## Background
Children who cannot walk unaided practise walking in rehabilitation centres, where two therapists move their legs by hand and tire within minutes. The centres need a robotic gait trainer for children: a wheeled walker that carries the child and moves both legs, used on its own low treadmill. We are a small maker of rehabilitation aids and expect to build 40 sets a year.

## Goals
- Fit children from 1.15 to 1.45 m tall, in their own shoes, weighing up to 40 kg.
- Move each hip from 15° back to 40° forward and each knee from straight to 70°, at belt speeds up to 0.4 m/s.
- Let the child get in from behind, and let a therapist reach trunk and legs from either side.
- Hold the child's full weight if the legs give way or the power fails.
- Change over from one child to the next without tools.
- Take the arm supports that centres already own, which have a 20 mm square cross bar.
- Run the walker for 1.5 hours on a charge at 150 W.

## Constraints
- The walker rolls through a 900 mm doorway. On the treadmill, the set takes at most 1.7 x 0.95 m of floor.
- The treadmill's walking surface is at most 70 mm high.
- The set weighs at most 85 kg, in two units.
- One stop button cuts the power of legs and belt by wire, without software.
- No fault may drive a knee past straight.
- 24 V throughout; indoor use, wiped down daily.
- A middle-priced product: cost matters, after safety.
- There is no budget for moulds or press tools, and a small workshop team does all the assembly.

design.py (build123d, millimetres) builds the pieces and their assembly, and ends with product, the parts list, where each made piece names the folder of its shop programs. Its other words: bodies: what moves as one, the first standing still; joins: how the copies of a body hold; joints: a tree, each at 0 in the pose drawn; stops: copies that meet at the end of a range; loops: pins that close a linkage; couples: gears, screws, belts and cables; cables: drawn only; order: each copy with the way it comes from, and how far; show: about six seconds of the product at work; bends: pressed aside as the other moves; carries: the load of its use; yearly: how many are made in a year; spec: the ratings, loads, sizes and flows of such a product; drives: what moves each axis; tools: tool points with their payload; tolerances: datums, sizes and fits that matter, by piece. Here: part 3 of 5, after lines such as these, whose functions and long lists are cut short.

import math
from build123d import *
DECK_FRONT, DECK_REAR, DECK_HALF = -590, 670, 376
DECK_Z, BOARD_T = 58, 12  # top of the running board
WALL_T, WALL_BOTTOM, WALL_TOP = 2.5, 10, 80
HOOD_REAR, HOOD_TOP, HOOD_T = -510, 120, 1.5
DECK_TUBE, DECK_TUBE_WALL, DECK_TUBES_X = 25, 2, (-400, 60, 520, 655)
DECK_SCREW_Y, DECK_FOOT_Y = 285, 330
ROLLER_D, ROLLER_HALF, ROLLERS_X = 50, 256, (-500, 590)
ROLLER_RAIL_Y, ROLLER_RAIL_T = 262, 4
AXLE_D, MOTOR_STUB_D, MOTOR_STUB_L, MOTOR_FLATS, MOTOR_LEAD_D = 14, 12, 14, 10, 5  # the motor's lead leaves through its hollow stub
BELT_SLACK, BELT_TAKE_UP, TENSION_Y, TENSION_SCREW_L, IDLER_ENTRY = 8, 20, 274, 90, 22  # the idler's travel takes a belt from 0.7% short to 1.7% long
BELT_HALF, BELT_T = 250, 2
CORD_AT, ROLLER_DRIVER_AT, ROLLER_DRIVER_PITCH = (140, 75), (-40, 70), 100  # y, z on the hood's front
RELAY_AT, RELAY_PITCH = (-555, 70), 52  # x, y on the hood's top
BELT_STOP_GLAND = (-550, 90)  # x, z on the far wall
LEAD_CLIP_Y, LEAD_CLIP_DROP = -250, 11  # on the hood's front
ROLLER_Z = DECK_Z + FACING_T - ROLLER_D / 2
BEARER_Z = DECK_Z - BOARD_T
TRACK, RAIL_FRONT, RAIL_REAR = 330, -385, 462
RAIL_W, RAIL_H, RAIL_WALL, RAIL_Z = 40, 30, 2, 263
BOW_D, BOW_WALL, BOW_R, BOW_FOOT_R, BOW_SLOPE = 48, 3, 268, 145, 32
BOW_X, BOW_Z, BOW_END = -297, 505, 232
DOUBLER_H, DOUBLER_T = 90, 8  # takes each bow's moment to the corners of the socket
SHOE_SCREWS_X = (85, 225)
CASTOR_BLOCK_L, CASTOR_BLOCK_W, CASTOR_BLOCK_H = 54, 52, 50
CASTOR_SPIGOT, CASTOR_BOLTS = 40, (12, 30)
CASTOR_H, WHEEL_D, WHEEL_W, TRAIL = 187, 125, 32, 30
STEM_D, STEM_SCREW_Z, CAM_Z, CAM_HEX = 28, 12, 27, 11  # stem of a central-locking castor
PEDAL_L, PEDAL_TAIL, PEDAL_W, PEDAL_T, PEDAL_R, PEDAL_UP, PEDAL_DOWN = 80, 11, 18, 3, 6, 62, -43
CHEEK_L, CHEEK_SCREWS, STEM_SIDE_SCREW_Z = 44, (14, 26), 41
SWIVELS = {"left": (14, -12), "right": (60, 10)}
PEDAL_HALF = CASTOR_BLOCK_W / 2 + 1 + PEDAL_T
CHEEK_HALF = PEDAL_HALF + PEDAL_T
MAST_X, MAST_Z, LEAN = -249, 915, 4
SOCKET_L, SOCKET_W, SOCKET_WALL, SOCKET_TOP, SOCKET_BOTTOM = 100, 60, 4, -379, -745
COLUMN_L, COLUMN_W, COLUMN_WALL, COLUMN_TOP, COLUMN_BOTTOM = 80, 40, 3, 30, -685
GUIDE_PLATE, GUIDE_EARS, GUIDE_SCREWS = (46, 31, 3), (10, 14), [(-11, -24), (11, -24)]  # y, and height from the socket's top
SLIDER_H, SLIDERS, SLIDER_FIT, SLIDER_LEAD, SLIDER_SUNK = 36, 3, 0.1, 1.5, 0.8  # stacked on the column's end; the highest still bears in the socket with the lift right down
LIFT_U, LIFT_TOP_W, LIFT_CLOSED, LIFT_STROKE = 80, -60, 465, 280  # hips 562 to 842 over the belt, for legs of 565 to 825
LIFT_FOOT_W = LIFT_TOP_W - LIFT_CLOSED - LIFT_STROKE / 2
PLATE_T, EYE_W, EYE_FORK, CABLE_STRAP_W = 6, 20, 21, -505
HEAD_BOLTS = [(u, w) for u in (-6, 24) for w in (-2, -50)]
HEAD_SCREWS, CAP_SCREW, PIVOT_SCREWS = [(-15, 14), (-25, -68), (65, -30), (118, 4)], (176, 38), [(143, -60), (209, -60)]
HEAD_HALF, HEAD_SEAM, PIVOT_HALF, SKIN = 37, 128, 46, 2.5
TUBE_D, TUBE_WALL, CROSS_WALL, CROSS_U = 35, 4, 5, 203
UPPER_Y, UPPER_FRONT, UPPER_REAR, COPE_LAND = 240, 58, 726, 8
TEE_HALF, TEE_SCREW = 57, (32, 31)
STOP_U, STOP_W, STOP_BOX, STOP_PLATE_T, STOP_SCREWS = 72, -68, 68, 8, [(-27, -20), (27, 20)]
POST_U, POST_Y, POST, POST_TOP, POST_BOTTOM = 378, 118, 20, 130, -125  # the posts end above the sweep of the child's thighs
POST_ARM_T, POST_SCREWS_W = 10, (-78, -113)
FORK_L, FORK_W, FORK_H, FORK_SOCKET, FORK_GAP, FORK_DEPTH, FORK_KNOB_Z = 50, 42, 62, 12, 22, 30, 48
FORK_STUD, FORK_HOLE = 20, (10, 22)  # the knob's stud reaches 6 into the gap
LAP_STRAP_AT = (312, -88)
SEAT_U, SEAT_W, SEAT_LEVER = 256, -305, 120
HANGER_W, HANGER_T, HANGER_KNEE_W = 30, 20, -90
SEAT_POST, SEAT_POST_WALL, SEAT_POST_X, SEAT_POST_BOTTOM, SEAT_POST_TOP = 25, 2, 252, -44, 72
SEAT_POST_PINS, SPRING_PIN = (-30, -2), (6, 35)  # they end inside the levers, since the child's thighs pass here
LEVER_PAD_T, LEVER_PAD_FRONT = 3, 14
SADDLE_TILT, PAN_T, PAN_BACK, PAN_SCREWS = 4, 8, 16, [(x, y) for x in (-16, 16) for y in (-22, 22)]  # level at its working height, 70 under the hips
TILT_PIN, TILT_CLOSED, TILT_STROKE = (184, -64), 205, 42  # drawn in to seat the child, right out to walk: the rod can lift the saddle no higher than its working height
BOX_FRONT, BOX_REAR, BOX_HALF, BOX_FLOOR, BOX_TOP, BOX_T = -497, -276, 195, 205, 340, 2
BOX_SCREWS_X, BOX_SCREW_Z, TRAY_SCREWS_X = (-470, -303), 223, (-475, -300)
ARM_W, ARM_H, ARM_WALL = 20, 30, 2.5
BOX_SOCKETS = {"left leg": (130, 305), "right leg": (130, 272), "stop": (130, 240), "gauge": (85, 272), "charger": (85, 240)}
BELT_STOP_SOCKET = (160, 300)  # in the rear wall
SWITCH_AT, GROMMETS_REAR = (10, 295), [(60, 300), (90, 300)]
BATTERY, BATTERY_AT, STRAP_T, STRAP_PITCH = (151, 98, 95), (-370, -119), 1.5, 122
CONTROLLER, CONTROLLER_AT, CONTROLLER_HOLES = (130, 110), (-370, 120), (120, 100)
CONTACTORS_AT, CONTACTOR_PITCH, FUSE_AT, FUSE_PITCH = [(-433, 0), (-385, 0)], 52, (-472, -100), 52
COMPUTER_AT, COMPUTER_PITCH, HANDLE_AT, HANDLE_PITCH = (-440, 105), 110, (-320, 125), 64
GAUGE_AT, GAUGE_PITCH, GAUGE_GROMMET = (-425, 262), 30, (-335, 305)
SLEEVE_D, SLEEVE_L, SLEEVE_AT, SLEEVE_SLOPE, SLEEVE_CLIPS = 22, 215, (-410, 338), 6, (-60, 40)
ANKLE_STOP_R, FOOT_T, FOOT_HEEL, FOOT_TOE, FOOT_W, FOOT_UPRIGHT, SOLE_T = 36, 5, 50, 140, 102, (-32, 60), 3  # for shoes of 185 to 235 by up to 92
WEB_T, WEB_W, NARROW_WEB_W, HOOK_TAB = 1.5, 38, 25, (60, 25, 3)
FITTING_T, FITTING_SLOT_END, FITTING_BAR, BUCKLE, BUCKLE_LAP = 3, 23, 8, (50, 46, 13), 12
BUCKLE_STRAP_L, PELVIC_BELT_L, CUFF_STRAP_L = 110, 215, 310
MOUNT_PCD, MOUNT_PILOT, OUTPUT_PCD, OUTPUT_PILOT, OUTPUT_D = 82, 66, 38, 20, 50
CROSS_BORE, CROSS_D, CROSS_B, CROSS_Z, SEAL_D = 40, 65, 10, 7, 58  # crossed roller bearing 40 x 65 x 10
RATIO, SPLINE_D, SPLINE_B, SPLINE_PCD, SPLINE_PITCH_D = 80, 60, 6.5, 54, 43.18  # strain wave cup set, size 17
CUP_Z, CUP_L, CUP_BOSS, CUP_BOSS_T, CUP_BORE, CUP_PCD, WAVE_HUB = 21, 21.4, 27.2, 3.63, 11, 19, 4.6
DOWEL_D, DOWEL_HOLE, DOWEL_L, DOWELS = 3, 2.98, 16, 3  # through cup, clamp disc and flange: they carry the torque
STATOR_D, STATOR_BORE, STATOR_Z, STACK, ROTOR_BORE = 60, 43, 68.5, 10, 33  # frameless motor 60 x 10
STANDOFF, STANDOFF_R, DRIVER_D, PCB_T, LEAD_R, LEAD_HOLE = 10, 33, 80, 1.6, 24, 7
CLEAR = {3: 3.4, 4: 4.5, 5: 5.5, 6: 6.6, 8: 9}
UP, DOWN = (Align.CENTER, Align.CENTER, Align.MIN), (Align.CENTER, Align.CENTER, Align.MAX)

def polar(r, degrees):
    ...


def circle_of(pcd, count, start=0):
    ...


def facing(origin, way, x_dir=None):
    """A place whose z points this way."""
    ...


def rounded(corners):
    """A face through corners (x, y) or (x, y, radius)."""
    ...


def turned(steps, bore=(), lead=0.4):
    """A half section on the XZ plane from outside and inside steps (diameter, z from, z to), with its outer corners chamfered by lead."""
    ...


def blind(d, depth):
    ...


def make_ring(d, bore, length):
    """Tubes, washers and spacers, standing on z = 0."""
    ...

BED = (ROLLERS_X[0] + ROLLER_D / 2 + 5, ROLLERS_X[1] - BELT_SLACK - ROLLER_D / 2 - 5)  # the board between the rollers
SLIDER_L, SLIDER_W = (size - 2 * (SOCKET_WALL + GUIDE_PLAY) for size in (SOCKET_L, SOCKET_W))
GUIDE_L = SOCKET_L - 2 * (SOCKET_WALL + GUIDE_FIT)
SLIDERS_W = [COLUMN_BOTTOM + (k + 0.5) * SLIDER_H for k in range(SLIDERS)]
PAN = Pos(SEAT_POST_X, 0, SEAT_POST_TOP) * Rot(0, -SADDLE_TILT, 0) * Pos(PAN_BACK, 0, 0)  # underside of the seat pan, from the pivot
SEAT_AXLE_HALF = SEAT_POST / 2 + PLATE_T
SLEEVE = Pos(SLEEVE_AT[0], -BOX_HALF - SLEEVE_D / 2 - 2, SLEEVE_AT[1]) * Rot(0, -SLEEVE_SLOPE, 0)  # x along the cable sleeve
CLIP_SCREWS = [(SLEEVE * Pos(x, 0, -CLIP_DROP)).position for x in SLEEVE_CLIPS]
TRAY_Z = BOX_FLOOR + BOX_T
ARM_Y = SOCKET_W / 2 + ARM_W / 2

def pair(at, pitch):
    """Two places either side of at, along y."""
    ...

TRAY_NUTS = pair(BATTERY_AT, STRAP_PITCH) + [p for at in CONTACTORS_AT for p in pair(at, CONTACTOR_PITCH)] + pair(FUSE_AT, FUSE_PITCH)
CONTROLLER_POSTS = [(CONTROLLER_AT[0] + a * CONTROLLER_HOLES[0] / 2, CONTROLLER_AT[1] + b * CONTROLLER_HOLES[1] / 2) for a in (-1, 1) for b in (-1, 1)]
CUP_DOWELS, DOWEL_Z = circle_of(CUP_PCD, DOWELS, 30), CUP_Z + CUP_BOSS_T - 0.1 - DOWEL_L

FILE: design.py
def make_buckle():
    """One strap is sewn round its bar, and the other's tail runs through under the lever; the cam's teeth are left out"""
    length, width, height = BUCKLE
    with BuildPart() as buckle:
        extrude(Plane.XZ * rounded([(0, 0, 2), (length, 0, 1), (length, height, 3), (BUCKLE_LAP, height, 10), (0, 8, 2)]), width / 2, both=True)
        Box(3 * BUCKLE_LAP, WEB_W + 1, height, align=UP, mode=Mode.SUBTRACT)
        with Locations((1 + FITTING_BAR / 2, 0, WEB_T)):
            Box(FITTING_BAR, WEB_W + 1, FITTING_T, align=UP)
        with Locations((length / 2, 0, FITTING_T + 2 * WEB_T)):
            Box(length, WEB_W + 1, WEB_T + 1, align=UP, mode=Mode.SUBTRACT)
        with Locations([(length / 2, s * WEB_W / 2, height - 2) for s in (-1, 1)]):  # either side of the lever
            Box(length, 1, height, align=UP, mode=Mode.SUBTRACT)
    return buckle.part


def make_tube_plug():
    bore = TUBE_D - 2 * TUBE_WALL
    with BuildPart() as plug:
        revolve(Plane.XZ * rounded([(0, -13), (bore / 2 - 1.2, -13, 1), (bore / 2 - 1.2, 0), (TUBE_D / 2, 0), (TUBE_D / 2, 5, 3), (0, 5)]), Axis.Z)
        with Locations([(0, 0, -3 * k) for k in range(1, 5)]):  # ribs, which the tube bends back
            Cylinder(bore / 2 + 0.04, 0.9, align=UP)
    return plug.part


def make_deck_foot():
    with BuildPart() as foot:
        with Locations((0, 0, 0)):
            Cone(13, 12, BEARER_Z - DECK_TUBE, align=UP)
        Cylinder(3, 12, align=DOWN)
    return foot.part


def make_roller_tube():
    with BuildPart() as tube:
        revolve(turned([(ROLLER_D, -ROLLER_HALF, ROLLER_HALF)], [(AXLE_D + 0.1, -ROLLER_HALF, ROLLER_HALF)], lead=1), Axis.Z)
    return tube.part


MOTOR_STUB_END = ROLLER_RAIL_Y + MOTOR_STUB_L


def roller_axle(stub_d, shoulder_y, end):
    tube = ROLLER_HALF + 0.2
    return turned([(stub_d, -end, -shoulder_y), (18, -shoulder_y, -tube), (AXLE_D, -tube, tube), (18, tube, shoulder_y), (stub_d, shoulder_y, end)])


def make_motor_axle():
    with BuildPart() as axle:
        revolve(roller_axle(MOTOR_STUB_D, ROLLER_RAIL_Y, MOTOR_STUB_END), Axis.Z)
        with Locations([(a * (MOTOR_FLATS / 2 + 1), 0, b * (ROLLER_RAIL_Y + MOTOR_STUB_L / 2)) for a in (-1, 1) for b in (-1, 1)]):
            Box(2, MOTOR_STUB_D, MOTOR_STUB_L, mode=Mode.SUBTRACT)
        with Locations(facing((0, 0, -MOTOR_STUB_END), (0, 0, -1))):
            blind(MOTOR_LEAD_D + 1, MOTOR_STUB_END - ROLLER_HALF)
    return axle.part


def make_idler_axle():
    with BuildPart() as axle:
        revolve(roller_axle(AXLE_D, ROLLER_RAIL_Y - 0.3, TENSION_Y + AXLE_D / 2), Axis.Z)
        with Locations([facing((0, 0, s * TENSION_Y), (1, 0, 0)) for s in (-1, 1)]):
            Hole(6 / 2)
    return axle.part


def make_running_belt():
    with BuildPart() as belt:
        with BuildSketch(Plane.XZ):
            SlotCenterToCenter(ROLLERS_X[1] - ROLLERS_X[0], ROLLER_D + 2 * BELT_T)
            SlotCenterToCenter(ROLLERS_X[1] - ROLLERS_X[0], ROLLER_D, mode=Mode.SUBTRACT)
        extrude(amount=BELT_HALF, both=True)
    return belt.part


def make_unit(length, width, height, pitch=0, ears=0, threads=0):
    """A boxed electrical unit on z = 0, fixed along y by ears of that thickness or by tapped holes underneath."""
    with BuildPart() as unit:
        with BuildSketch():
            RectangleRounded(length, width, 3)
        extrude(amount=height)
        chamfer(unit.faces().sort_by(Axis.Z)[-1].edges(), 1)
        if ears:
            with BuildSketch():
                SlotCenterToCenter(pitch, 12, rotation=90)
            extrude(amount=ears)
            with Locations(pair((0, 0), pitch)):
                Hole(CLEAR[4] / 2)
        if threads:
            with Locations([facing((*p, 0), (0, 0, -1)) for p in pair((0, 0), pitch)]):
                blind(4, threads)
    return unit.part


def make_computer():
    with BuildPart() as computer:
        add(make_unit(80, 96, 26, COMPUTER_PITCH, ears=2))
        with Locations((0, 0, 26)):  # cooling fins
            with GridLocations(0, 8, 1, 10):
                Box(82, 4, 5, align=DOWN, mode=Mode.SUBTRACT)
        with Locations((-30, 42, 25)):  # aerial
            Cone(3.5, 2, 28, align=UP)
    return computer.part


def make_gauge():
    with BuildPart() as gauge:
        add(make_unit(52, 48, 28, GAUGE_PITCH, threads=7))
        with Locations((0, 0, 28)):
            Box(38, 34, 1, align=DOWN, mode=Mode.SUBTRACT)
    return gauge.part


def make_handle():
    with BuildPart() as handle:
        with BuildLine(Plane.XZ) as path:
            FilletPolyline((-HANDLE_PITCH / 2, 0), (-HANDLE_PITCH / 2, 32), (HANDLE_PITCH / 2, 32), (HANDLE_PITCH / 2, 0), radius=12)
        with BuildSketch():
            with Locations((-HANDLE_PITCH / 2, 0)):
                Circle(4)
        sweep(path=path.line)
        with Locations([facing((s * HANDLE_PITCH / 2, 0, 0), (0, 0, -1)) for s in (-1, 1)]):
            blind(4, 9)
    return handle.part


def make_main_switch():
    with BuildPart() as switch:
        revolve(turned([(22, -34, 0), (40, 0, 6), (28, 6, 12)]), Axis.Z)
        with Locations((0, 0, 12)):
            Box(8, 32, 12, align=UP)
    return switch.part


def make_socket():
    """Goes through the panel from behind; z = 0 is the panel's back."""
    with BuildPart() as socket:
        revolve(turned([(10, -6, -2), (15, -2, 0), (12, 0, 13)], lead=0.3), Axis.Z)
        with Locations((0, 0, 13)):
            blind(8.2, 8)
    return socket.part


def make_plug():
    """z = 0 is the socket's panel back."""
    with BuildPart() as plug:
        revolve(Plane.XZ * rounded([(0, 6), (4, 6), (4, 13), (6, 13), (6, 6), (7.5, 6), (7.5, 19), (7, 19), (7, 32, 2), (5, 42), (0, 42)]), Axis.Z)
    return plug.part


def make_gland(m, across, length):
    with BuildPart() as gland:
        revolve(Plane.XZ * rounded([(0.34 * m, -8), (m / 2, -8), (m / 2, 0), (0.55 * across, 0), (0.55 * across, length, 4), (0.34 * m, length)]), Axis.Z)
        with BuildSketch():
            RegularPolygon(across / 2 + 0.8, 6, major_radius=False)
            Circle(0.34 * m, mode=Mode.SUBTRACT)
        extrude(amount=4)
    return gland.part


def make_gland_boot():
    with BuildPart() as boot:
        revolve(Plane.XZ * rounded([(11.8, 14), (14, 14), (14, 36, 10), (6, 70), (4.2, 70), (4.2, 66), (11.8, 32)]), Axis.Z)
    return boot.part


def make_grommet():
    with BuildPart() as grommet:
        revolve(turned([(11.5, -BOX_T - 2, -BOX_T), (10, -BOX_T, 0), (14, 0, 2)], [(6, -BOX_T - 2, 2)]), Axis.Z)
    return grommet.part


def make_p_clip(d, drop):
    """Round a sleeve or lead (along x), with its tab against a wall at +y."""
    wall = d / 2 + 2
    with BuildPart() as clip:
        with BuildSketch(Plane.YZ):
            Circle(wall)
            with Locations((wall - 1, 0)):
                Rectangle(2, drop + 6, align=(Align.CENTER, Align.MAX))
            Circle(d / 2, mode=Mode.SUBTRACT)
        extrude(amount=6, both=True)
        with Locations(facing((0, wall, -drop), (0, 1, 0))):
            blind(CLEAR[4], 2)
    return clip.part


def make_cable_strap():
    """Round the column's socket and the cables in front of it."""
    u, y = SOCKET_L / 2, SOCKET_W / 2
    with BuildPart() as band:
        with BuildSketch():
            for t, mode in ((WEB_T, Mode.ADD), (0, Mode.SUBTRACT)):
                add(rounded([(u + t, -y - t, 6 + t), (u + t, y + t, 6 + t), (-u - t, y + t, 6 + t), (-u - 24 - t, t, 8 + t), (-u - 24 - t, -y - t, 8 + t)]), mode=mode)
        extrude(amount=5, both=True)
    return band.part


def make_castor_stem():
    with BuildPart() as stem:
        revolve(turned([(30, -26, -22), (20, -22, -6), (54, -6, 0), (STEM_D, 0, CASTOR_BLOCK_H)], lead=1), Axis.Z)
        with Locations(facing((0, 0, CAM_Z), (0, 1, 0))):
            Hole(9)
        with Locations(facing((STEM_D / 2, 0, STEM_SCREW_Z), (1, 0, 0))):
            blind(6, 14)
        with Locations([facing((0, s * STEM_D / 2, STEM_SIDE_SCREW_Z), (0, s, 0)) for s in (-1, 1)]):
            blind(4, 10)
    return stem.part


def make_castor_cam():
    with BuildPart() as cam:
        with BuildSketch(Plane.XZ):
            Circle(8.95)
            RegularPolygon(CAM_HEX / 2 + 0.05, 6, rotation=30, major_radius=False, mode=Mode.SUBTRACT)
        extrude(amount=10.5, both=True)
    return cam.part


WHEEL_Z = WHEEL_D / 2 - CASTOR_H


def make_castor_fork():
    with BuildPart() as fork:
        with BuildSketch(Plane.XY.offset(-6.1)):
            Circle(27)
        for z, x, length, width, r in ((-14, 3, 72, 57, 26), (-30, 5, 82, 58, 26), (-62, 8, 102, 58, 22), (-100, 18, 90, 52, 14), (WHEEL_Z - 16, TRAIL, 28, 48, 8)):
            with BuildSketch(Plane.XY.offset(z)):
                with Locations((x, 0)):
                    RectangleRounded(length, width, r)
        loft(ruled=True)
        with Locations(facing((TRAIL, 0, WHEEL_Z), (0, 1, 0))):
            Cylinder(WHEEL_D / 2 + 4, WHEEL_W + 4, mode=Mode.SUBTRACT)
            Cylinder(4, 52)
        revolve(turned([(30.4, -26.2, -21.9), (20.1, -21.9, -6)], lead=0.01), Axis.Z, mode=Mode.SUBTRACT)
    return fork.part


def make_castor_wheel():
    half, r = WHEEL_W / 2, WHEEL_D / 2
    side = [(4.05, half + 1.8, 0), (11, half + 1.8, 0), (14, half - 4, 0), (r - 18, half - 4, 0), (r - 15, half, 0), (r, half, 9)]
    with BuildPart() as wheel:
        revolve(Plane.XZ * rounded(side + [(x, -z, c) for x, z, c in side[::-1]]), Axis.Z)
    return wheel.part


def make_actuator_case(closed, can):
    """Rear pin along y at the origin, rod toward +z, motor at -x."""
    top = closed - 17
    with BuildPart() as case:
        with BuildSketch(Plane.XY.offset(14)):
            with Locations((-20, 0)):
                SlotCenterToCenter(40, 36)
        extrude(amount=24)
        chamfer(case.edges().group_by(Axis.Z)[0], 2)
        extrude(Plane.XZ * rounded([(-10, 15), (-10, -10, 10), (10, -10, 10), (10, 15)]), EYE_W / 2, both=True)
        with Locations(facing((0, 0, 0), (0, 1, 0))):
            Hole(6.4 / 2)
        with BuildSketch(Plane.XY.offset(38)):
            Circle(13)
            with Locations((-14, 0)):  # channel for the end switches
                Circle(7)
        extrude(amount=top - 38)
        with Locations((-40, 0, 38)):
            Cylinder(16, can, align=UP)
            Cylinder(7, can + 6, align=UP)
        with Locations((0, 0, top)):
            blind(EYE_W + 0.1, top - 42)
    return case.part


def make_actuator_rod(closed):
    with BuildPart() as rod:
        revolve(turned([(EYE_W, 42, closed + 10)], lead=1.5), Axis.Z)
        with Locations(facing((0, 0, closed), (0, 1, 0))):
            Hole(6.4 / 2)
    return rod.part


def make_stop_base():
    with BuildPart() as base:
        with BuildSketch():
            RectangleRounded(STOP_BOX, STOP_BOX, 5)
        extrude(amount=24)
        with Locations([facing((*p, 0), (0, 0, -1)) for p in STOP_SCREWS]):
            blind(4, 8)
        with Locations(facing((-STOP_BOX / 2, 0, 12), (-1, 0, 0))):
            blind(20, 30)
    return base.part


def make_stop_lid():
    with BuildPart() as lid:
        with BuildSketch(Plane.XY.offset(24)):
            RectangleRounded(STOP_BOX, STOP_BOX, 5)
        extrude(amount=26)
        fillet(lid.edges().group_by(Axis.Z)[-1], 2)
        with Locations((0, 0, 50)):
            Cylinder(29, 0.8, align=UP)  # legend disc
            Cylinder(14, 9, align=UP)
            with GridLocations(STOP_BOX - 13, STOP_BOX - 13, 2, 2):
                blind(6, 3)
        with Locations((0, 0, 59)):
            blind(18.2, 16)
    return lid.part


def make_stop_head():
    with BuildPart() as head:
        revolve(Plane.XZ * rounded([(0, 48), (9, 48), (9, 64.5), (19, 66, 1.5), (20, 79, 4), (0, 81)]), Axis.Z)
    return head.part


def make_saddle():
    with BuildPart() as saddle:
        for x, width, height in ((-128, 26, 22), (-118, 38, 30), (-80, 44, 32), (-42, 66, 32), (-4, 88, 35), (24, 88, 38), (38, 68, 32)):
            with BuildSketch(Plane.YZ.offset(x)):
                add(rounded([(-width / 2, -4), (width / 2, -4), (width / 2, height, 0.4 * min(width, 1.6 * height)), (-width / 2, height, 0.4 * min(width, 1.6 * height))]))
        loft()
        split(bisect_by=Plane.XY)
        with Locations([facing((*p, 0), (0, 0, -1)) for p in PAN_SCREWS]):
            blind(5, 10)
    return saddle.part


def make_cross_ring(outer):
    """One ring of the crossed roller bearing; the rollers are drawn as a ridge on the inner one"""
    pitch, gap, c, h = 26, 0.05, CROSS_B / 2, 2.7
    if outer:
        section = [(pitch + 0.25, 0), (CROSS_D / 2, 0), (CROSS_D / 2, CROSS_B), (pitch + 0.25, CROSS_B), (pitch + 0.25, c + h), (pitch + gap + h, c), (pitch + 0.25, c - h)]
    else:
        section = [(CROSS_BORE / 2, 0), (pitch - 0.25, 0), (pitch - 0.25, c - h), (pitch, c - h), (pitch + h, c), (pitch, c + h), (pitch - 0.25, c + h), (pitch - 0.25, CROSS_B), (CROSS_BORE / 2, CROSS_B)]
    with BuildPart() as ring:
        revolve(Plane.XZ * rounded(section), Axis.Z)
    return ring.part


def make_shaft_seal():
    with BuildPart() as seal:
        revolve(Plane.XZ * rounded([(OUTPUT_D / 2, 3), (26.2, 0), (SEAL_D / 2, 0), (SEAL_D / 2, 4), (27.8, 4), (27.8, 1.2), (26.8, 1.2), (OUTPUT_D / 2 + 0.6, 3.6), (OUTPUT_D / 2, 3.6)]), Axis.Z)
    return seal.part


def make_circular_spline():
    with BuildPart() as ring:
        revolve(turned([(SPLINE_D, 0, SPLINE_B)], [(SPLINE_PITCH_D + 0.1, 0, SPLINE_B)]), Axis.Z)  # the fine teeth are drawn as smooth faces
        with Locations(circle_of(SPLINE_PCD, 12)):
            Hole(3.5 / 2)
    return ring.part


def make_flexspline():
    r, t, boss, low = 0.4965 * SPLINE_PITCH_D, CUP_BOSS_T / 7, CUP_BOSS / 2, -CUP_L
    outside = [(CUP_BORE / 2, low), (boss, low), (boss, low + t / 2), (r - 4 * t, low + t / 2), (r - t / 2, low + 4 * t), (r - t / 2, -t), (r, 0), (r, SPLINE_B)]
    inside = [(r - 1.5 * t, SPLINE_B), (r - 1.5 * t, low + 4.5 * t), (r - 4.5 * t, low + 1.5 * t), (boss, low + 1.5 * t), (boss, low + CUP_BOSS_T), (CUP_BORE / 2, low + CUP_BOSS_T)]
    with BuildPart() as cup:
        revolve(Plane.XZ * rounded(outside + inside), Axis.Z)
        with Locations(circle_of(CUP_PCD, 6)):
            Hole(3.5 / 2)
        with Locations(CUP_DOWELS):
            Hole(DOWEL_D / 2)
    return cup.part


WAVE_SCREWS = [facing((*polar(9, a), SPLINE_B + WAVE_HUB / 2), (*polar(1, a), 0)) for a in (0, 90)]


def make_wave_generator():
    with BuildPart() as plug:
        revolve(turned([(41, 0, SPLINE_B - 0.3), (18.8, SPLINE_B - 0.3, SPLINE_B + WAVE_HUB)], [(8, 0, SPLINE_B + WAVE_HUB)], lead=0.2), Axis.Z)
        revolve(Plane.XZ * rounded([(16.5, 4), (19, 4), (19, 7), (16.5, 7)]), Axis.Z, mode=Mode.SUBTRACT)  # between the races of its thin bearing
        with Locations([p * Pos(0, 0, 1) for p in WAVE_SCREWS]):
            blind(3, 8)
    return plug.part


def make_stator():
    inner, outer = STATOR_BORE + 2.6, STATOR_D - 3.8  # end windings
    with BuildPart() as stator:
        revolve(turned([(outer, -4.5, 0), (STATOR_D, 0, STACK), (outer, STACK, STACK + 6)], [(inner, -4.5, 0), (STATOR_BORE, 0, STACK), (inner, STACK, STACK + 6)], lead=0.2), Axis.Z)
        for z in (-4.5, STACK + 6):  # between the coils
            with Locations((0, 0, z)):
                with PolarLocations((inner + outer) / 4, 18):
                    Box(8, 1, 7, mode=Mode.SUBTRACT)
    return stator.part


def make_rotor():
    with BuildPart() as rotor:
        add(make_ring(STATOR_BORE - 1.2, ROTOR_BORE, STACK + 4))
        with PolarLocations(STATOR_BORE / 2 - 0.6, 20):  # between the magnets
            Box(4.5, 0.5, STACK + 4, align=UP, mode=Mode.SUBTRACT)
    return rotor.part


# ================================================================ where everything goes, in the order of assembly
PLACES, BODIES, JOINS, JOINTS, COUPLES, STOPS, BENDS, DRIVES, CABLES = {}, {"deck": []}, [], [], [], [], [], [], []
SIDES = {"left": -1, "right": 1}
MAST = Pos(MAST_X, 0, MAST_Z) * Rot(0, LEAN, 0)
X, Y, Z = Vector(1, 0, 0), Vector(0, 1, 0), Vector(0, 0, 1)


def point(place, *at):
    return [round(v, 3) for v in (place * Pos(*at or (0, 0, 0))).position]


def way(place, direction=Z):
    return [round(v, 6) + 0.0 for v in (place * Pos(direction)).position - place.position]


def put(piece, place, body):
    PLACES.setdefault(piece, []).append(place)
    name = f"{piece}-{len(PLACES[piece])}"
    BODIES.setdefault(body, []).append(name)
    return name


def step(steps, names, direction, travel):
    steps.append({"put": list(names), "from": list(direction), "travel": travel})


def fit(steps, piece, place, body, travel, direction=Z):
    """Puts one copy on, from a direction in its own coordinates."""
    name = put(piece, place, body)
    step(steps, [name], way(place, direction), travel)
    return name


def fit_all(steps, piece, places, body, travel):
    """Puts copies on along their own z, those that come the same way in one step."""
    names, ways = [put(piece, p, body) for p in places], {}
    for name, place in zip(names, places):
        ways.setdefault(tuple(round(v, 4) + 0.0 for v in way(place)), []).append(name)
    for direction, some in ways.items():
        step(steps, some, direction, travel)
    return names


# Screws that have no lock nut and set nothing go in with medium thread locker.
# Wave washers are drawn flat at their fitted height
SCREWS = {"Cap screw": "ISO4762", "Button screw": "ISO7380", "Countersunk screw": "ISO10642", "Set screw": "ISO4026", "Tapping screw": "TAPPING"}


def screw_size(piece):
    kind, size = piece.rsplit(" ", 1)
    return f"{SCREWS[kind]} {size}"


def screw(steps, piece, places, body, sunk=0):
    return fit_all(steps, piece, places, body, float(piece.rsplit("x", 1)[1]) + 3 + sunk)


def bolt(steps, piece, places, grip, body, nut="Lock nut"):
    screw(steps, piece, places, body)
    fit_all(steps, nut, [p * Pos(0, 0, -grip) * Rot(180, 0, 0) for p in places], body, 14)


def set_nuts(steps, piece, host, places, body):
    join("crimp" if piece.startswith("Rivet") else "press", host, *fit_all(steps, piece, places, body, 14))


def group(steps, name, inside, direction, travel):
    steps.append({"group": name, "steps": inside})
    step(steps, ["@" + name], direction, travel)


def join(kind, first, *others):
    JOINS.extend([first, other, kind] for other in others)


def joint(name, kind, on, moves, place, axis, span=None, **more):
    JOINTS.append({"name": name, "type": kind, "on": on, "moves": moves, "at": point(place), "axis": list(axis), **({"range": list(span)} if span else {}), **more})


def cable(d, finish, *through):
    """Points are (body, place) or (body, place, direction); without a direction the cable heads midway between the way from its last point and the way to its next."""
    points = [Vector(*p[1]) for p in through]
    heading = lambda k: (points[min(k + 1, len(points) - 1)] - points[k]).normalized() + (points[k] - points[max(k - 1, 0)]).normalized() if 0 < k < len(points) - 1 else points[min(k + 1, len(points) - 1)] - points[max(k - 1, 0)]
    CABLES.append({"d": d, "finish": finish, "through": [[p[0], list(p[1]), [round(v, 3) for v in (Vector(*p[2]) if len(p) > 2 else heading(k)).normalized()]] for k, p in enumerate(through)]})


def upright(side, inner, t):
    """For a plate drawn in x and height: its inner face lies this far to that side."""
    return Pos(0, -inner if side < 0 else inner + t, 0) * Rot(90, 0, 0)


def sideways(side, x, y, z):
    return facing((x, side * y, z), (0, side, 0), X)


def plumb(place):
    """The same place, turned about its z until x hangs down."""
    normal = Vector(*way(place))
    return facing(place.position, normal, normal * normal.Z - Z)


def sew_on(steps, strap, place, body, tabs):
    for at in tabs:
        join("sew", strap, fit(steps, "Hook tab", place * at, body, 45, Y))


def screw_strap(steps, piece, fixing, place, body, tabs):
    """A limb's strap, which swivels under a screw and a large washer."""
    sewn = []
    strap = fit(sewn, piece, place, body, 10)
    sew_on(sewn, strap, place, body, tabs)
    group(steps, f"{strap} sewn", sewn, way(place), 4 if piece == "Cuff strap" else FOOT_W)
    fit(steps, "Washer M4", place * Pos(0, 0, WEB_T), body, 3)
    screw(steps, fixing, [place * Pos(0, 0, WEB_T + 1)], body)


def loop_strap(steps, piece, place, body, buckle=None, pad=None, travel=20, fitting=("Strap fitting", Location())):
    """A trunk strap, wound round the bars of its fitting and its buckle and stitched to itself. Returns the fitting."""
    sewn, bars = [], [put(fitting[0], place * fitting[1], body)] + ([put("Buckle", place * buckle, body)] if buckle else [])
    step(sewn, bars, way(place), 10)
    strap = put(piece, place, body)
    sewn.append({"put": [strap], "in_place": "threaded"})
    join("tie", strap, *bars)
    if pad:
        join("glue", strap, fit(sewn, pad[0], place * pad[1], body, 45))
    group(steps, f"{strap} sewn", sewn, way(place), travel)
    return bars[0]


BUCKLE_AT = {-1: Pos(BUCKLE_STRAP_L - BUCKLE_LAP, 0, FITTING_T), 1: None}  # the buckles are on the left


def coded(circuit, kind):
    """The legs share one coding, since their drives answer by address; each other circuit has its own."""
    return kind if "leg" in circuit else f"{circuit} {kind}".capitalize()


def plug_in(steps, piece, place, body, opening):
    """A socket through a panel from behind, and its nut; place is on the panel's face, and the socket is brought in from the opening."""
    steps.append({"put": [put(piece, place * Pos(0, 0, -BOX_T), body)], "path": [way(place, Z * -22), opening]})
    fit(steps, "Socket nut", place, body, 13)


DECK_GLAND = sideways(1, BELT_STOP_GLAND[0], DECK_HALF + WALL_T, BELT_STOP_GLAND[1])
LEAD_CLIP = Pos(DECK_FRONT + HOOD_T + 2 + MOTOR_LEAD_D / 2, LEAD_CLIP_Y, ROLLER_Z) * Rot(0, 0, 90)

def build_deck(steps):
    rails = [put("Roller rail", upright(s, ROLLER_RAIL_Y, ROLLER_RAIL_T), "deck") for s in (-1, 1)]
    step(steps, rails, Z, 10)
    tubes = fit_all(steps, "Deck tube", [Pos(x, 0, BEARER_Z - DECK_TUBE / 2) for x in DECK_TUBES_X], "deck", 30)
    walls = [fit(steps, piece, upright(s, DECK_HALF, WALL_T), "deck", 10, -Z * s) for piece, s in (("Deck wall", -1), ("Far deck wall", 1))]
    for member in rails + walls:
        join("weld", member, *tubes)  # MAG fillets
    join("weld", fit(steps, "Deck hood", Location(), "deck", 115), *walls)
    for tube, x in zip(tubes, DECK_TUBES_X):
        feet = [facing((x, s * DECK_FOOT_Y, BEARER_Z - DECK_TUBE), -Z) for s in (-1, 1)]
        set_nuts(steps, "Rivet nut M5", tube, [Pos(x, s * DECK_SCREW_Y, BEARER_Z) for s in (-1, 1)], "deck")
        set_nuts(steps, "Rivet nut M6", tube, feet, "deck")
        fit_all(steps, "Deck foot", feet, "deck", 14)
    rollers = []
    for kind, x, path in zip(("Motor", "Idler"), ROLLERS_X, ([[0, 0, 22], [25, 0, 0], [0, 0, 105]], [[-IDLER_ENTRY, 0, 0], [0, 0, 80]])):
        place, body = sideways(1, x, 0, ROLLER_Z), f"{kind.lower()} roller"
        rollers.append([put(f"{kind} roller axle", place, "deck"), put(f"{kind} roller tube", place, body)])
        steps.append({"put": rollers[-1], "path": path})
        joint("treadmill" if kind == "Motor" else body, "hinge", "deck", body, place, Y)
    fit_all(steps, "Axle nut", [sideways(s, ROLLERS_X[0], ROLLER_RAIL_Y + ROLLER_RAIL_T, ROLLER_Z) for s in (-1, 1)], "deck", MOTOR_STUB_L)
    fit_all(steps, "Tension screw", [facing((DECK_TUBES_X[-1] + DECK_TUBE / 2, s * TENSION_Y, ROLLER_Z), X) for s in (-1, 1)], "deck", TENSION_SCREW_L + 3)  # they draw the idler back with 500 N each
    front = lambda y, z: facing((DECK_FRONT, y, z), -X, Z)
    fit(steps, "Roller driver", front(*ROLLER_DRIVER_AT) * Pos(0, 0, -HOOD_T) * Rot(180, 0, 0), "deck", 130, -X)
    screw(steps, "Button screw M4x8", [front(y, z) for z, y in pair(ROLLER_DRIVER_AT[::-1], ROLLER_DRIVER_PITCH)], "deck")
    fit(steps, "Lead clip", LEAD_CLIP, "deck", 45, -Z)
    bolt(steps, "Button screw M4x12", [front(LEAD_CLIP_Y, ROLLER_Z - LEAD_CLIP_DROP)], HOOD_T + 2, "deck", "Lock nut M4")
    for place, t in ((front(*CORD_AT), HOOD_T), (DECK_GLAND, WALL_T)):
        fit(steps, "Gland M12", place, "deck", 10)
        fit(steps, "Gland nut", place * Pos(0, 0, -t) * Rot(180, 0, 0), "deck", 8)
    fit(steps, "Belt relay", facing((*RELAY_AT, HOOD_TOP - HOOD_T), -Z, X), "deck", 130)
    screw(steps, "Button screw M4x8", [Pos(*p, HOOD_TOP) for p in pair(RELAY_AT, RELAY_PITCH)], "deck")
    steps.append({"put": [put("Deck board", Pos(0, 0, BEARER_Z), "deck")], "path": [[0, 0, 30], [20, 0, 0], [0, 0, 60]]})
    screw(steps, "Countersunk screw M5x25", [Pos(x, s * DECK_SCREW_Y, DECK_Z) for x in DECK_TUBES_X[:-1] for s in (-1, 1)], "deck")
    join("glue", "Deck board-1", fit(steps, "Deck facing", Pos(sum(BED) / 2, 0, DECK_Z), "deck", 70))
    belt = put("Running belt", Pos(sum(ROLLERS_X) / 2, 0, ROLLER_Z), "deck")
    steps.append({"put": [belt], "in_place": "threaded"})  # round the rollers, and closed by its lace; drawn endless
    fit(steps, "Ramp packer", Pos(DECK_TUBES_X[-1], 0, BEARER_Z), "deck", 50)
    fit(steps, "Ramp", Location(), "deck", 90)
    screw(steps, "Button screw M5x25", [Pos(DECK_TUBES_X[-1], s * DECK_SCREW_Y, DECK_Z) for s in (-1, 1)], "deck")
    COUPLES.append({"follows": "idler roller", "drive": "treadmill", "between": [rollers[0][1], rollers[1][1]], "belt": belt})
    DRIVES.append({"joint": "treadmill", "by": rollers[0], "rated": 3, "peak": 6, "speed": 1100})


def build_castor(steps, side, end, pedal_angle, swivel):
    name, out = f"{side} {end}", -1 if end == "front" else 1
    x = (RAIL_FRONT if out < 0 else RAIL_REAR) + out * CASTOR_BLOCK_L / 2
    place = facing((x, SIDES[side] * TRACK, DECK_Z + CASTOR_H), Z, X * out)
    fit(steps, "Castor socket", place, "walker", CASTOR_SPIGOT + 3, X)
    screw(steps, "Button screw M6x12", [place * facing((-CASTOR_BLOCK_L / 2 - d, 0, RAIL_Z - RAIL_H / 2 - DECK_Z - CASTOR_H), -Z) for d in CASTOR_BOLTS], "walker")
    fork = place * Rot(0, 0, swivel)
    cam, axle, pedal = place * Pos(0, 0, CAM_Z) * Rot(0, -pedal_angle, 0), fork * sideways(1, TRAIL, 0, WHEEL_Z), f"{name} pedal"
    castor = [put("Castor stem", place, "walker"), put("Castor cam", cam, pedal), put("Castor fork", fork, f"{name} fork"), put("Castor wheel", axle, f"{name} wheel")]
    step(steps, castor, -Z, CASTOR_BLOCK_H + 3)
    screw(steps, "Button screw M6x25", [place * facing((CASTOR_BLOCK_L / 2, 0, STEM_SCREW_Z), X)], "walker")
    screw(steps, "Countersunk screw M4x20", [place * sideways(s, 0, CASTOR_BLOCK_W / 2, STEM_SIDE_SCREW_Z) for s in (-1, 1)], "walker")
    fit(steps, "Brake pedal", cam, pedal, 60, X)
    fit(steps, "Pedal shaft", cam, pedal, 2 * CHEEK_HALF, Y * (SIDES[side] * out))
    fit_all(steps, "Pedal cheek", [cam * sideways(s, 0, PEDAL_HALF, 0) for s in (-1, 1)], pedal, 5)
    screw(steps, "Button screw M4x6", [cam * sideways(s, x, CHEEK_HALF, 0) for s in (-1, 1) for x in CHEEK_SCREWS], pedal)
    fit_all(steps, "Washer M6", [cam * sideways(s, 0, CHEEK_HALF, 0) for s in (-1, 1)], pedal, 3)
    screw(steps, "Button screw M6x12", [cam * sideways(s, 0, CHEEK_HALF + 1.6, 0) for s in (-1, 1)], pedal)
    joint(f"{name} swivel", "hinge", "walker", f"{name} fork", place, Z, after={"stand": 30})  # all round only off the deck, whose walls keep it in track
    joint(f"{name} wheel", "hinge", f"{name} fork", f"{name} wheel", axle, way(axle))
    joint(pedal, "hinge", "walker", pedal, cam, way(place, -Y), (PEDAL_DOWN - pedal_angle, PEDAL_UP - pedal_angle), holds_by=castor[1::-1])


def build_base(steps):
    socket = fit(steps, "Column socket", MAST * Pos(0, 0, SOCKET_TOP), "walker", 10)
    for side, s in SIDES.items():  # TIG welded in a jig
        lug = fit(steps, "Actuator lug", MAST * Pos(LIFT_U, 0, LIFT_FOOT_W) * upright(s, EYE_FORK / 2, PLATE_T), "walker", 10, X)
        arm = fit(steps, "Tray arm", Pos(0, s * ARM_Y, BOX_FLOOR - ARM_H / 2), "walker", 10, Y * s)
        doubler = fit(steps, "Bow doubler", MAST * sideways(s, 0, SOCKET_W / 2, SOCKET_TOP - 4 - DOUBLER_H / 2), "walker", 10)
        bow = fit(steps, f"Bow tube {side}", Pos(BOW_X, s * (SOCKET_W / 2 + DOUBLER_T), BOW_Z), "walker", 10, Y * s)
        join("weld", socket, lug, arm, doubler)
        join("weld", bow, doubler, fit(steps, "Lower rail", Pos(0, s * TRACK, RAIL_Z), "walker", 10, -Z))
    for k, (side, s) in enumerate(SIDES.items(), 1):
        rail = Pos(0, s * TRACK, RAIL_Z)
        set_nuts(steps, "Rivet nut M5", f"Tray arm-{k}", [Pos(x, s * ARM_Y, BOX_FLOOR) for x in TRAY_SCREWS_X], "walker")
        set_nuts(steps, "Rivet nut M4", f"Lower rail-{k}", [rail * sideways(t, x, RAIL_W / 2, 0) for x in SHOE_SCREWS_X for t in (-1, 1)], "walker")
        fit(steps, "Rail shoe", rail, "walker", RAIL_REAR - 50, X)
        screw(steps, "Button screw M4x14", [rail * sideways(t, x, BOW_D / 2 + 1.6, 0) for x in SHOE_SCREWS_X for t in (-1, 1)], "walker")
        build_castor(steps, side, "front", PEDAL_DOWN if side == "left" else PEDAL_UP, SWIVELS[side][0])
        build_castor(steps, side, "rear", PEDAL_UP, SWIVELS[side][1])


BOX_FACE = {name: facing((BOX_FRONT, *at), -X, Z) for name, at in BOX_SOCKETS.items()} | {"belt stop": facing((BOX_REAR, *BELT_STOP_SOCKET), X, Z)}
CONTROLLER_Z = TRAY_Z + STANDOFF


def build_box(steps):
    floor, near = lambda at, z=0: Pos(*at, TRAY_Z + z), lambda x, z: sideways(-1, x, BOX_HALF, z)
    pan, under = [], lambda places: [facing((*p, BOX_FLOOR), -Z) for p in places]
    tray = fit(pan, "Tray", Location(), "walker", 10)
    set_nuts(pan, "Clinch nut M3", tray, under(CONTROLLER_POSTS), "walker")
    set_nuts(pan, "Clinch nut M4", tray, under(TRAY_NUTS) + [sideways(-s, x, 2 * BOX_T - BOX_HALF, BOX_SCREW_Z) for x in BOX_SCREWS_X for s in (-1, 1)], "walker")
    steps += [{"group": "tray", "steps": pan}, {"put": ["@tray"], "path": [[0, 0, 4], [-230, 0, 0]]}]
    screw(steps, "Button screw M5x12", [floor((x, s * ARM_Y)) for x in TRAY_SCREWS_X for s in (-1, 1)], "walker", 140)
    for circuit, place in sorted(BOX_FACE.items(), key=lambda item: item[1].position.Z):
        plug_in(steps, coded(circuit, "Socket"), place, "walker", [0, 0, 130])
    switch = facing((BOX_FRONT, *SWITCH_AT), -X, Y)
    fit(steps, "Main switch", switch, "walker", 37)
    fit(steps, "Main switch nut", switch * Pos(0, 0, -BOX_T) * Rot(180, 0, 0), "walker", 35)
    join("snap", tray, *fit_all(steps, "Grommet", [facing((BOX_REAR, *at), X) for at in GROMMETS_REAR], "walker", 6))
    fit_all(steps, "Standoff", [floor(p) for p in CONTROLLER_POSTS], "walker", 140)
    fit(steps, "Controller board", floor(CONTROLLER_AT, STANDOFF), "walker", 130)
    screw(steps, "Button screw M3x6", [floor(p, STANDOFF + PCB_T) for p in CONTROLLER_POSTS], "walker", 130)
    for piece, at, pitch in (*(("Contactor", at, CONTACTOR_PITCH) for at in CONTACTORS_AT), ("Fuse holder", FUSE_AT, FUSE_PITCH)):
        fit(steps, piece, floor(at), "walker", 140)
        screw(steps, "Button screw M4x8", [floor(p, 4) for p in pair(at, pitch)], "walker", 130)
    join("glue", fit(steps, "Battery", floor(BATTERY_AT), "walker", 140), fit(steps, "Battery pad", floor(BATTERY_AT, BATTERY[2]), "walker", 40))
    fit(steps, "Battery strap", floor(BATTERY_AT), "walker", 140)
    screw(steps, "Button screw M4x6", [floor(p, STRAP_T) for p in pair(BATTERY_AT, STRAP_PITCH)], "walker", 130)
    lid = []
    cover = fit(lid, "Box cover", Location(), "walker", 10)
    set_nuts(lid, "Clinch nut M4", cover, [facing((*p, BOX_TOP - BOX_T), -Z) for p in pair(COMPUTER_AT, COMPUTER_PITCH)] + [sideways(1, p.X, BOX_T - BOX_HALF, p.Z) for p in CLIP_SCREWS], "walker")
    fit(lid, "Gait computer", Pos(*COMPUTER_AT, BOX_TOP), "walker", 10)
    screw(lid, "Button screw M4x6", [Pos(*p, BOX_TOP + 2) for p in pair(COMPUTER_AT, COMPUTER_PITCH)], "walker")
    fit(lid, "Cover handle", Pos(*HANDLE_AT, BOX_TOP), "walker", 10)
    screw(lid, "Button screw M4x8", [facing((HANDLE_AT[0] + s * HANDLE_PITCH / 2, HANDLE_AT[1], BOX_TOP - BOX_T), -Z) for s in (-1, 1)], "walker")
    fit(lid, "Battery gauge", near(*GAUGE_AT) * Rot(0, 0, 90), "walker", 10)
    screw(lid, "Button screw M4x8", [near(GAUGE_AT[0] + s * GAUGE_PITCH / 2, GAUGE_AT[1]) * Pos(0, 0, -BOX_T) * Rot(180, 0, 0) for s in (-1, 1)], "walker")
    join("snap", cover, fit(lid, "Grommet", near(*GAUGE_GROMMET), "walker", 6))
    clips = [fit(lid, "Sleeve clip", SLEEVE * Pos(x, 0, 0), "walker", 10, -Y) for x in SLEEVE_CLIPS]
    join("clamp", fit(lid, "Cable sleeve", SLEEVE * facing((-SLEEVE_L / 2, 0, 0), X), "walker", SLEEVE_L), *clips)
    screw(lid, "Button screw M4x6", [near(p.X, p.Z) * Pos(0, 0, 2) for p in CLIP_SCREWS], "walker")
    steps += [{"group": "box lid", "steps": lid}, {"put": ["@box lid"], "path": [[0, 0, 100], [-100, 0, 0], [0, 0, 40]]}]
    screw(steps, "Button screw M4x6", [sideways(s, x, BOX_HALF, BOX_SCREW_Z) for x in BOX_SCREWS_X for s in (-1, 1)], "walker")


SEAT = MAST * Pos(SEAT_U, 0, SEAT_W)
TILT_TOP, SEAT_NOSE = Vector(*point(MAST, TILT_PIN[0], 0, TILT_PIN[1])), Vector(*point(SEAT, -SEAT_LEVER, 0, 0))
TILT_AXIS, TILT_OUT = (SEAT_NOSE - TILT_TOP).normalized(), (SEAT_NOSE - TILT_TOP).length - TILT_CLOSED
TILT = facing(TILT_TOP, TILT_AXIS, TILT_AXIS.cross(Y))
LIFT = MAST * Pos(LIFT_U, 0, LIFT_FOOT_W) * Rot(0, 0, 180)
STOP = MAST * sideways(-1, STOP_U, UPPER_Y - TUBE_D / 2, STOP_W)
STOP_GLAND = STOP * facing((-STOP_BOX / 2, 0, 12), -X)


def build_mast(steps):
    column, top, fork = [], MAST * Pos(0, 0, SOCKET_TOP), EYE_FORK + 2 * PLATE_T
    tube = fit(column, "Column", MAST, "carriage", 10)
    set_nuts(column, "Rivet nut M4", tube, [MAST * sideways(s, 0, COLUMN_W / 2, w) for w in SLIDERS_W for s in (-1, 1)], "carriage")
    guide = fit(column, "Column guide", top, "walker", SOCKET_TOP - COLUMN_BOTTOM + 10, -Z)
    join("press", guide, *fit_all(column, "Insert M4", [top * facing((-GUIDE_L / 2, *at), -X) for at in GUIDE_SCREWS], "walker", 6))
    for w in SLIDERS_W[::-1]:
        fit(column, "Column slider", MAST * Pos(0, 0, w), "carriage", w - COLUMN_BOTTOM + SLIDER_H, -Z)
        screw(column, "Countersunk screw M4x20", [MAST * sideways(s, 0, SLIDER_W / 2 - SLIDER_SUNK, w) for s in (-1, 1)], "carriage")
    group(steps, "column", column, way(MAST), SOCKET_TOP - COLUMN_BOTTOM + 5)
    fit(steps, "Guide plate", top * facing((-SOCKET_L / 2, 0, 0), -X, -Y), "walker", 5)
    screw(steps, "Button screw M4x12", [top * facing((-SOCKET_L / 2 - GUIDE_PLATE[2], *at), -X) for at in GUIDE_SCREWS], "walker")
    lift = [put("Lift actuator case", LIFT, "walker"), put("Lift actuator rod", LIFT * Pos(0, 0, LIFT_STROKE / 2), "carriage")]
    step(steps, lift, way(MAST, X), 40)
    bolt(steps, "Button screw M6x45", [MAST * sideways(-1, LIFT_U, fork / 2, LIFT_FOOT_W)], fork, "walker")
    joint("lift", "slide", "walker", "carriage", top, way(MAST), (-LIFT_STROKE / 2, LIFT_STROKE / 2))
    DRIVES.append({"joint": "lift", "by": lift, "rated": 1500, "peak": 1500, "speed": 6, "brake": True})  # no brake, but a screw that locks itself

    frame = []  # TIG welded in a jig
    cross = fit(frame, "Cross tube", MAST * Pos(CROSS_U, 0, 0), "carriage", 10)
    hanger = fit(frame, "Seat hanger", MAST * upright(-1, -HANGER_T / 2, HANGER_T), "carriage", UPPER_Y + HANGER_T)
    join("weld", cross, hanger)
    for s in (-1, 1):
        cheek = []
        plate = fit(cheek, "Head plate", MAST * upright(s, COLUMN_W / 2, PLATE_T), "carriage", 10)
        join("weld", plate, *fit_all(cheek, "Eye boss", [MAST * sideways(-s, u, -COLUMN_W / 2, w) for u, w in ((LIFT_U, LIFT_TOP_W), TILT_PIN)], "carriage", 5))
        group(frame, f"{plate} with bosses", cheek, Y * s, UPPER_Y)
        arm = fit(frame, "Post arm", MAST * upright(s, POST_Y + POST / 2, POST_ARM_T), "carriage", 140, -Z * s)
        rail = put("Upper rail", MAST * facing((UPPER_FRONT, s * UPPER_Y, 0), X, -Y * s), "carriage")
        step(frame, [rail], Y * s, 20)
        join("weld", cross, plate, arm, rail)
    join("weld", "Upper rail-1", fit(frame, "Stop plate", STOP * Pos(0, 0, -STOP_PLATE_T), "carriage", 10, -Z))
    join("press", hanger, *fit_all(frame, "Seat bush", [SEAT * sideways(s, 0, HANGER_T / 2, 0) for s in (-1, 1)], "carriage", 12))
    fit_all(steps, "Column sleeve", [MAST * sideways(-1, u, -COLUMN_W / 2, w) for u, w in HEAD_BOLTS], "carriage", COLUMN_W + 3)
    group(steps, "upper frame", frame, way(MAST), 400)
    head = COLUMN_W + 2 * PLATE_T
    bolt(steps, "Button screw M6x60", [MAST * sideways(-1, u, head / 2, w) for u, w in (*HEAD_BOLTS, (LIFT_U, LIFT_TOP_W))], head, "carriage")

    tilt = [put("Seat actuator case", TILT, "seat actuator"), put("Seat actuator rod", TILT * Pos(0, 0, TILT_OUT), "seat rod")]
    steps.append({"put": tilt, "path": [way(MAST, Z * -30), [0, -80, 0]]})
    bolt(steps, "Button screw M6x60", [MAST * sideways(-1, TILT_PIN[0], head / 2, TILT_PIN[1])], head, "carriage")

    seat = []
    post = fit(seat, "Seat post", SEAT * Pos(SEAT_POST_X, 0, 0), "seat", 10)
    levers = [fit(seat, "Seat lever", SEAT * upright(s, SEAT_POST / 2, PLATE_T), "seat", 10, -Z * s) for s in (-1, 1)]
    join("weld", post, *levers, fit(seat, "Seat pan", SEAT * PAN, "seat", 10))
    for pin in fit_all(seat, "Spring pin", [SEAT * sideways(-1, SEAT_POST_X, 0, z) for z in SEAT_POST_PINS], "seat", 2 * SEAT_AXLE_HALF + 3):  # a second way for the child's weight, beside the welds
        join("press", pin, *levers)
    fit(seat, "Saddle", SEAT * PAN * Pos(0, 0, PAN_T), "seat", 10)
    screw(seat, "Button screw M5x16", [SEAT * PAN * facing((*p, 0), -Z) for p in PAN_SCREWS], "seat")
    for lever, s in zip(levers, (-1, 1)):
        join("glue", lever, fit(seat, "Lever pad", SEAT * upright(s, SEAT_AXLE_HALF, LEVER_PAD_T), "seat", 10, -Z * s))
    group(steps, "seat arm", seat, -Z, 70)
    step(steps, [put("Shim ring", SEAT * sideways(s, 0, HANGER_T / 2 + 1, 0), "carriage") for s in (-1, 1)], -Z, 50)
    fit(steps, "Seat axle", SEAT * sideways(1, 0, 0, 0), "seat", 2 * SEAT_AXLE_HALF + 3)
    fit_all(steps, "Washer M6", [SEAT * sideways(s, 0, SEAT_AXLE_HALF, 0) for s in (-1, 1)], "seat", 3)
    screw(steps, "Button screw M6x12", [SEAT * sideways(s, 0, SEAT_AXLE_HALF + 1.6, 0) for s in (-1, 1)], "seat")
    step(steps, [put("Washer M6", SEAT * sideways(-s, -SEAT_LEVER, -SEAT_POST / 2, 0), "seat") for s in (-1, 1)], -Z, 30)
    bolt(steps, "Button screw M6x45", [SEAT * sideways(-1, -SEAT_LEVER, SEAT_AXLE_HALF, 0)], 2 * SEAT_AXLE_HALF, "seat")
    joint("seat pivot", "hinge", "carriage", "seat", SEAT, -Y, (-20, 1))
    joint("seat actuator pin", "hinge", "carriage", "seat actuator", TILT, Y, (-6, 1))
    joint("seat tilt", "slide", "seat actuator", "seat rod", TILT, TILT_AXIS, (-round(TILT_OUT, 1), TILT_STROKE - round(TILT_OUT, 1)))
    DRIVES.append({"joint": "seat tilt", "by": tilt, "rated": 1500, "peak": 1500, "speed": 6, "brake": True})  # no brake, but a screw that locks itself

    face = MAST * Rot(90, 0, 0)
    fit(steps, "Head cap", face, "carriage", 100, Y)
    for side, s in SIDES.items():
        fit(steps, f"Head cover {side}", face, "carriage", HEAD_HALF + 5, -Z * s)
        fit(steps, "Pivot cover", face if s < 0 else face * Pos(sum(u for u, _ in PIVOT_SCREWS), 0, 0) * Rot(0, 180, 0), "carriage", 20)
        screw(steps, "Button screw M4x14", [MAST * sideways(s, u, HEAD_HALF - 2, w) for u, w in (*HEAD_SCREWS, CAP_SCREW, *PIVOT_SCREWS)], "carriage", 30)
        halves = [MAST * facing((CROSS_U, s * UPPER_Y, 0), Z * up, X * (-s * up)) for up in (1, -1)]
        fit_all(steps, "Tee cover", halves, "carriage", 30)
        screw(steps, "Tapping screw 3.5x16", [half * Pos(*TEE_SCREW, 8) for half in halves], "carriage")
        post = MAST * Pos(POST_U, s * POST_Y, 0)
        fit(steps, "Post", post, "carriage", 10, -Y * s)
        screw(steps, "Button screw M6x25", [post * sideways(s, 0, POST / 2 + POST_ARM_T, w) for w in POST_SCREWS_W], "carriage")
        block = post * Pos(0, 0, POST_TOP - FORK_SOCKET)
        fit(steps, "Post fork", block, "carriage", FORK_SOCKET + 3)
        screw(steps, "Button screw M6x30", [block * Pos(0, 0, FORK_H - FORK_DEPTH)], "carriage")
        fit(steps, "Fork knob", block * facing((-FORK_L / 2, 0, FORK_KNOB_Z), -X), "carriage", FORK_STUD + 2)
        lap = plumb(MAST * sideways(s, LAP_STRAP_AT[0], POST_Y + POST / 2 + POST_ARM_T + 1.6, LAP_STRAP_AT[1]))
        fit(steps, "Washer M6", lap * Pos(0, 0, -1.6), "carriage", 3)
        loop_strap(steps, "Buckle strap" if s < 0 else "Lap strap", lap, "carriage", BUCKLE_AT[s])
        screw(steps, "Button screw M6x16", [lap * Pos(0, 0, FITTING_T)], "carriage")

    box = [put("Stop box base", STOP, "carriage"), put("Stop box lid", STOP, "carriage"), put("Emergency stop head", STOP, "stop button")]
    step(steps, box, way(STOP), 30)
    screw(steps, "Button screw M4x14", [STOP * facing((*p, -STOP_PLATE_T), -Z) for p in STOP_SCREWS], "carriage")
    join("press", fit(steps, "Gland M20", STOP_GLAND, "carriage", 10), fit(steps, "Gland boot", STOP_GLAND, "carriage", 20))
    joint("stop button", "slide", "carriage", "stop button", STOP, way(STOP, -Z), (0, 5), holds_by=box[:0:-1])
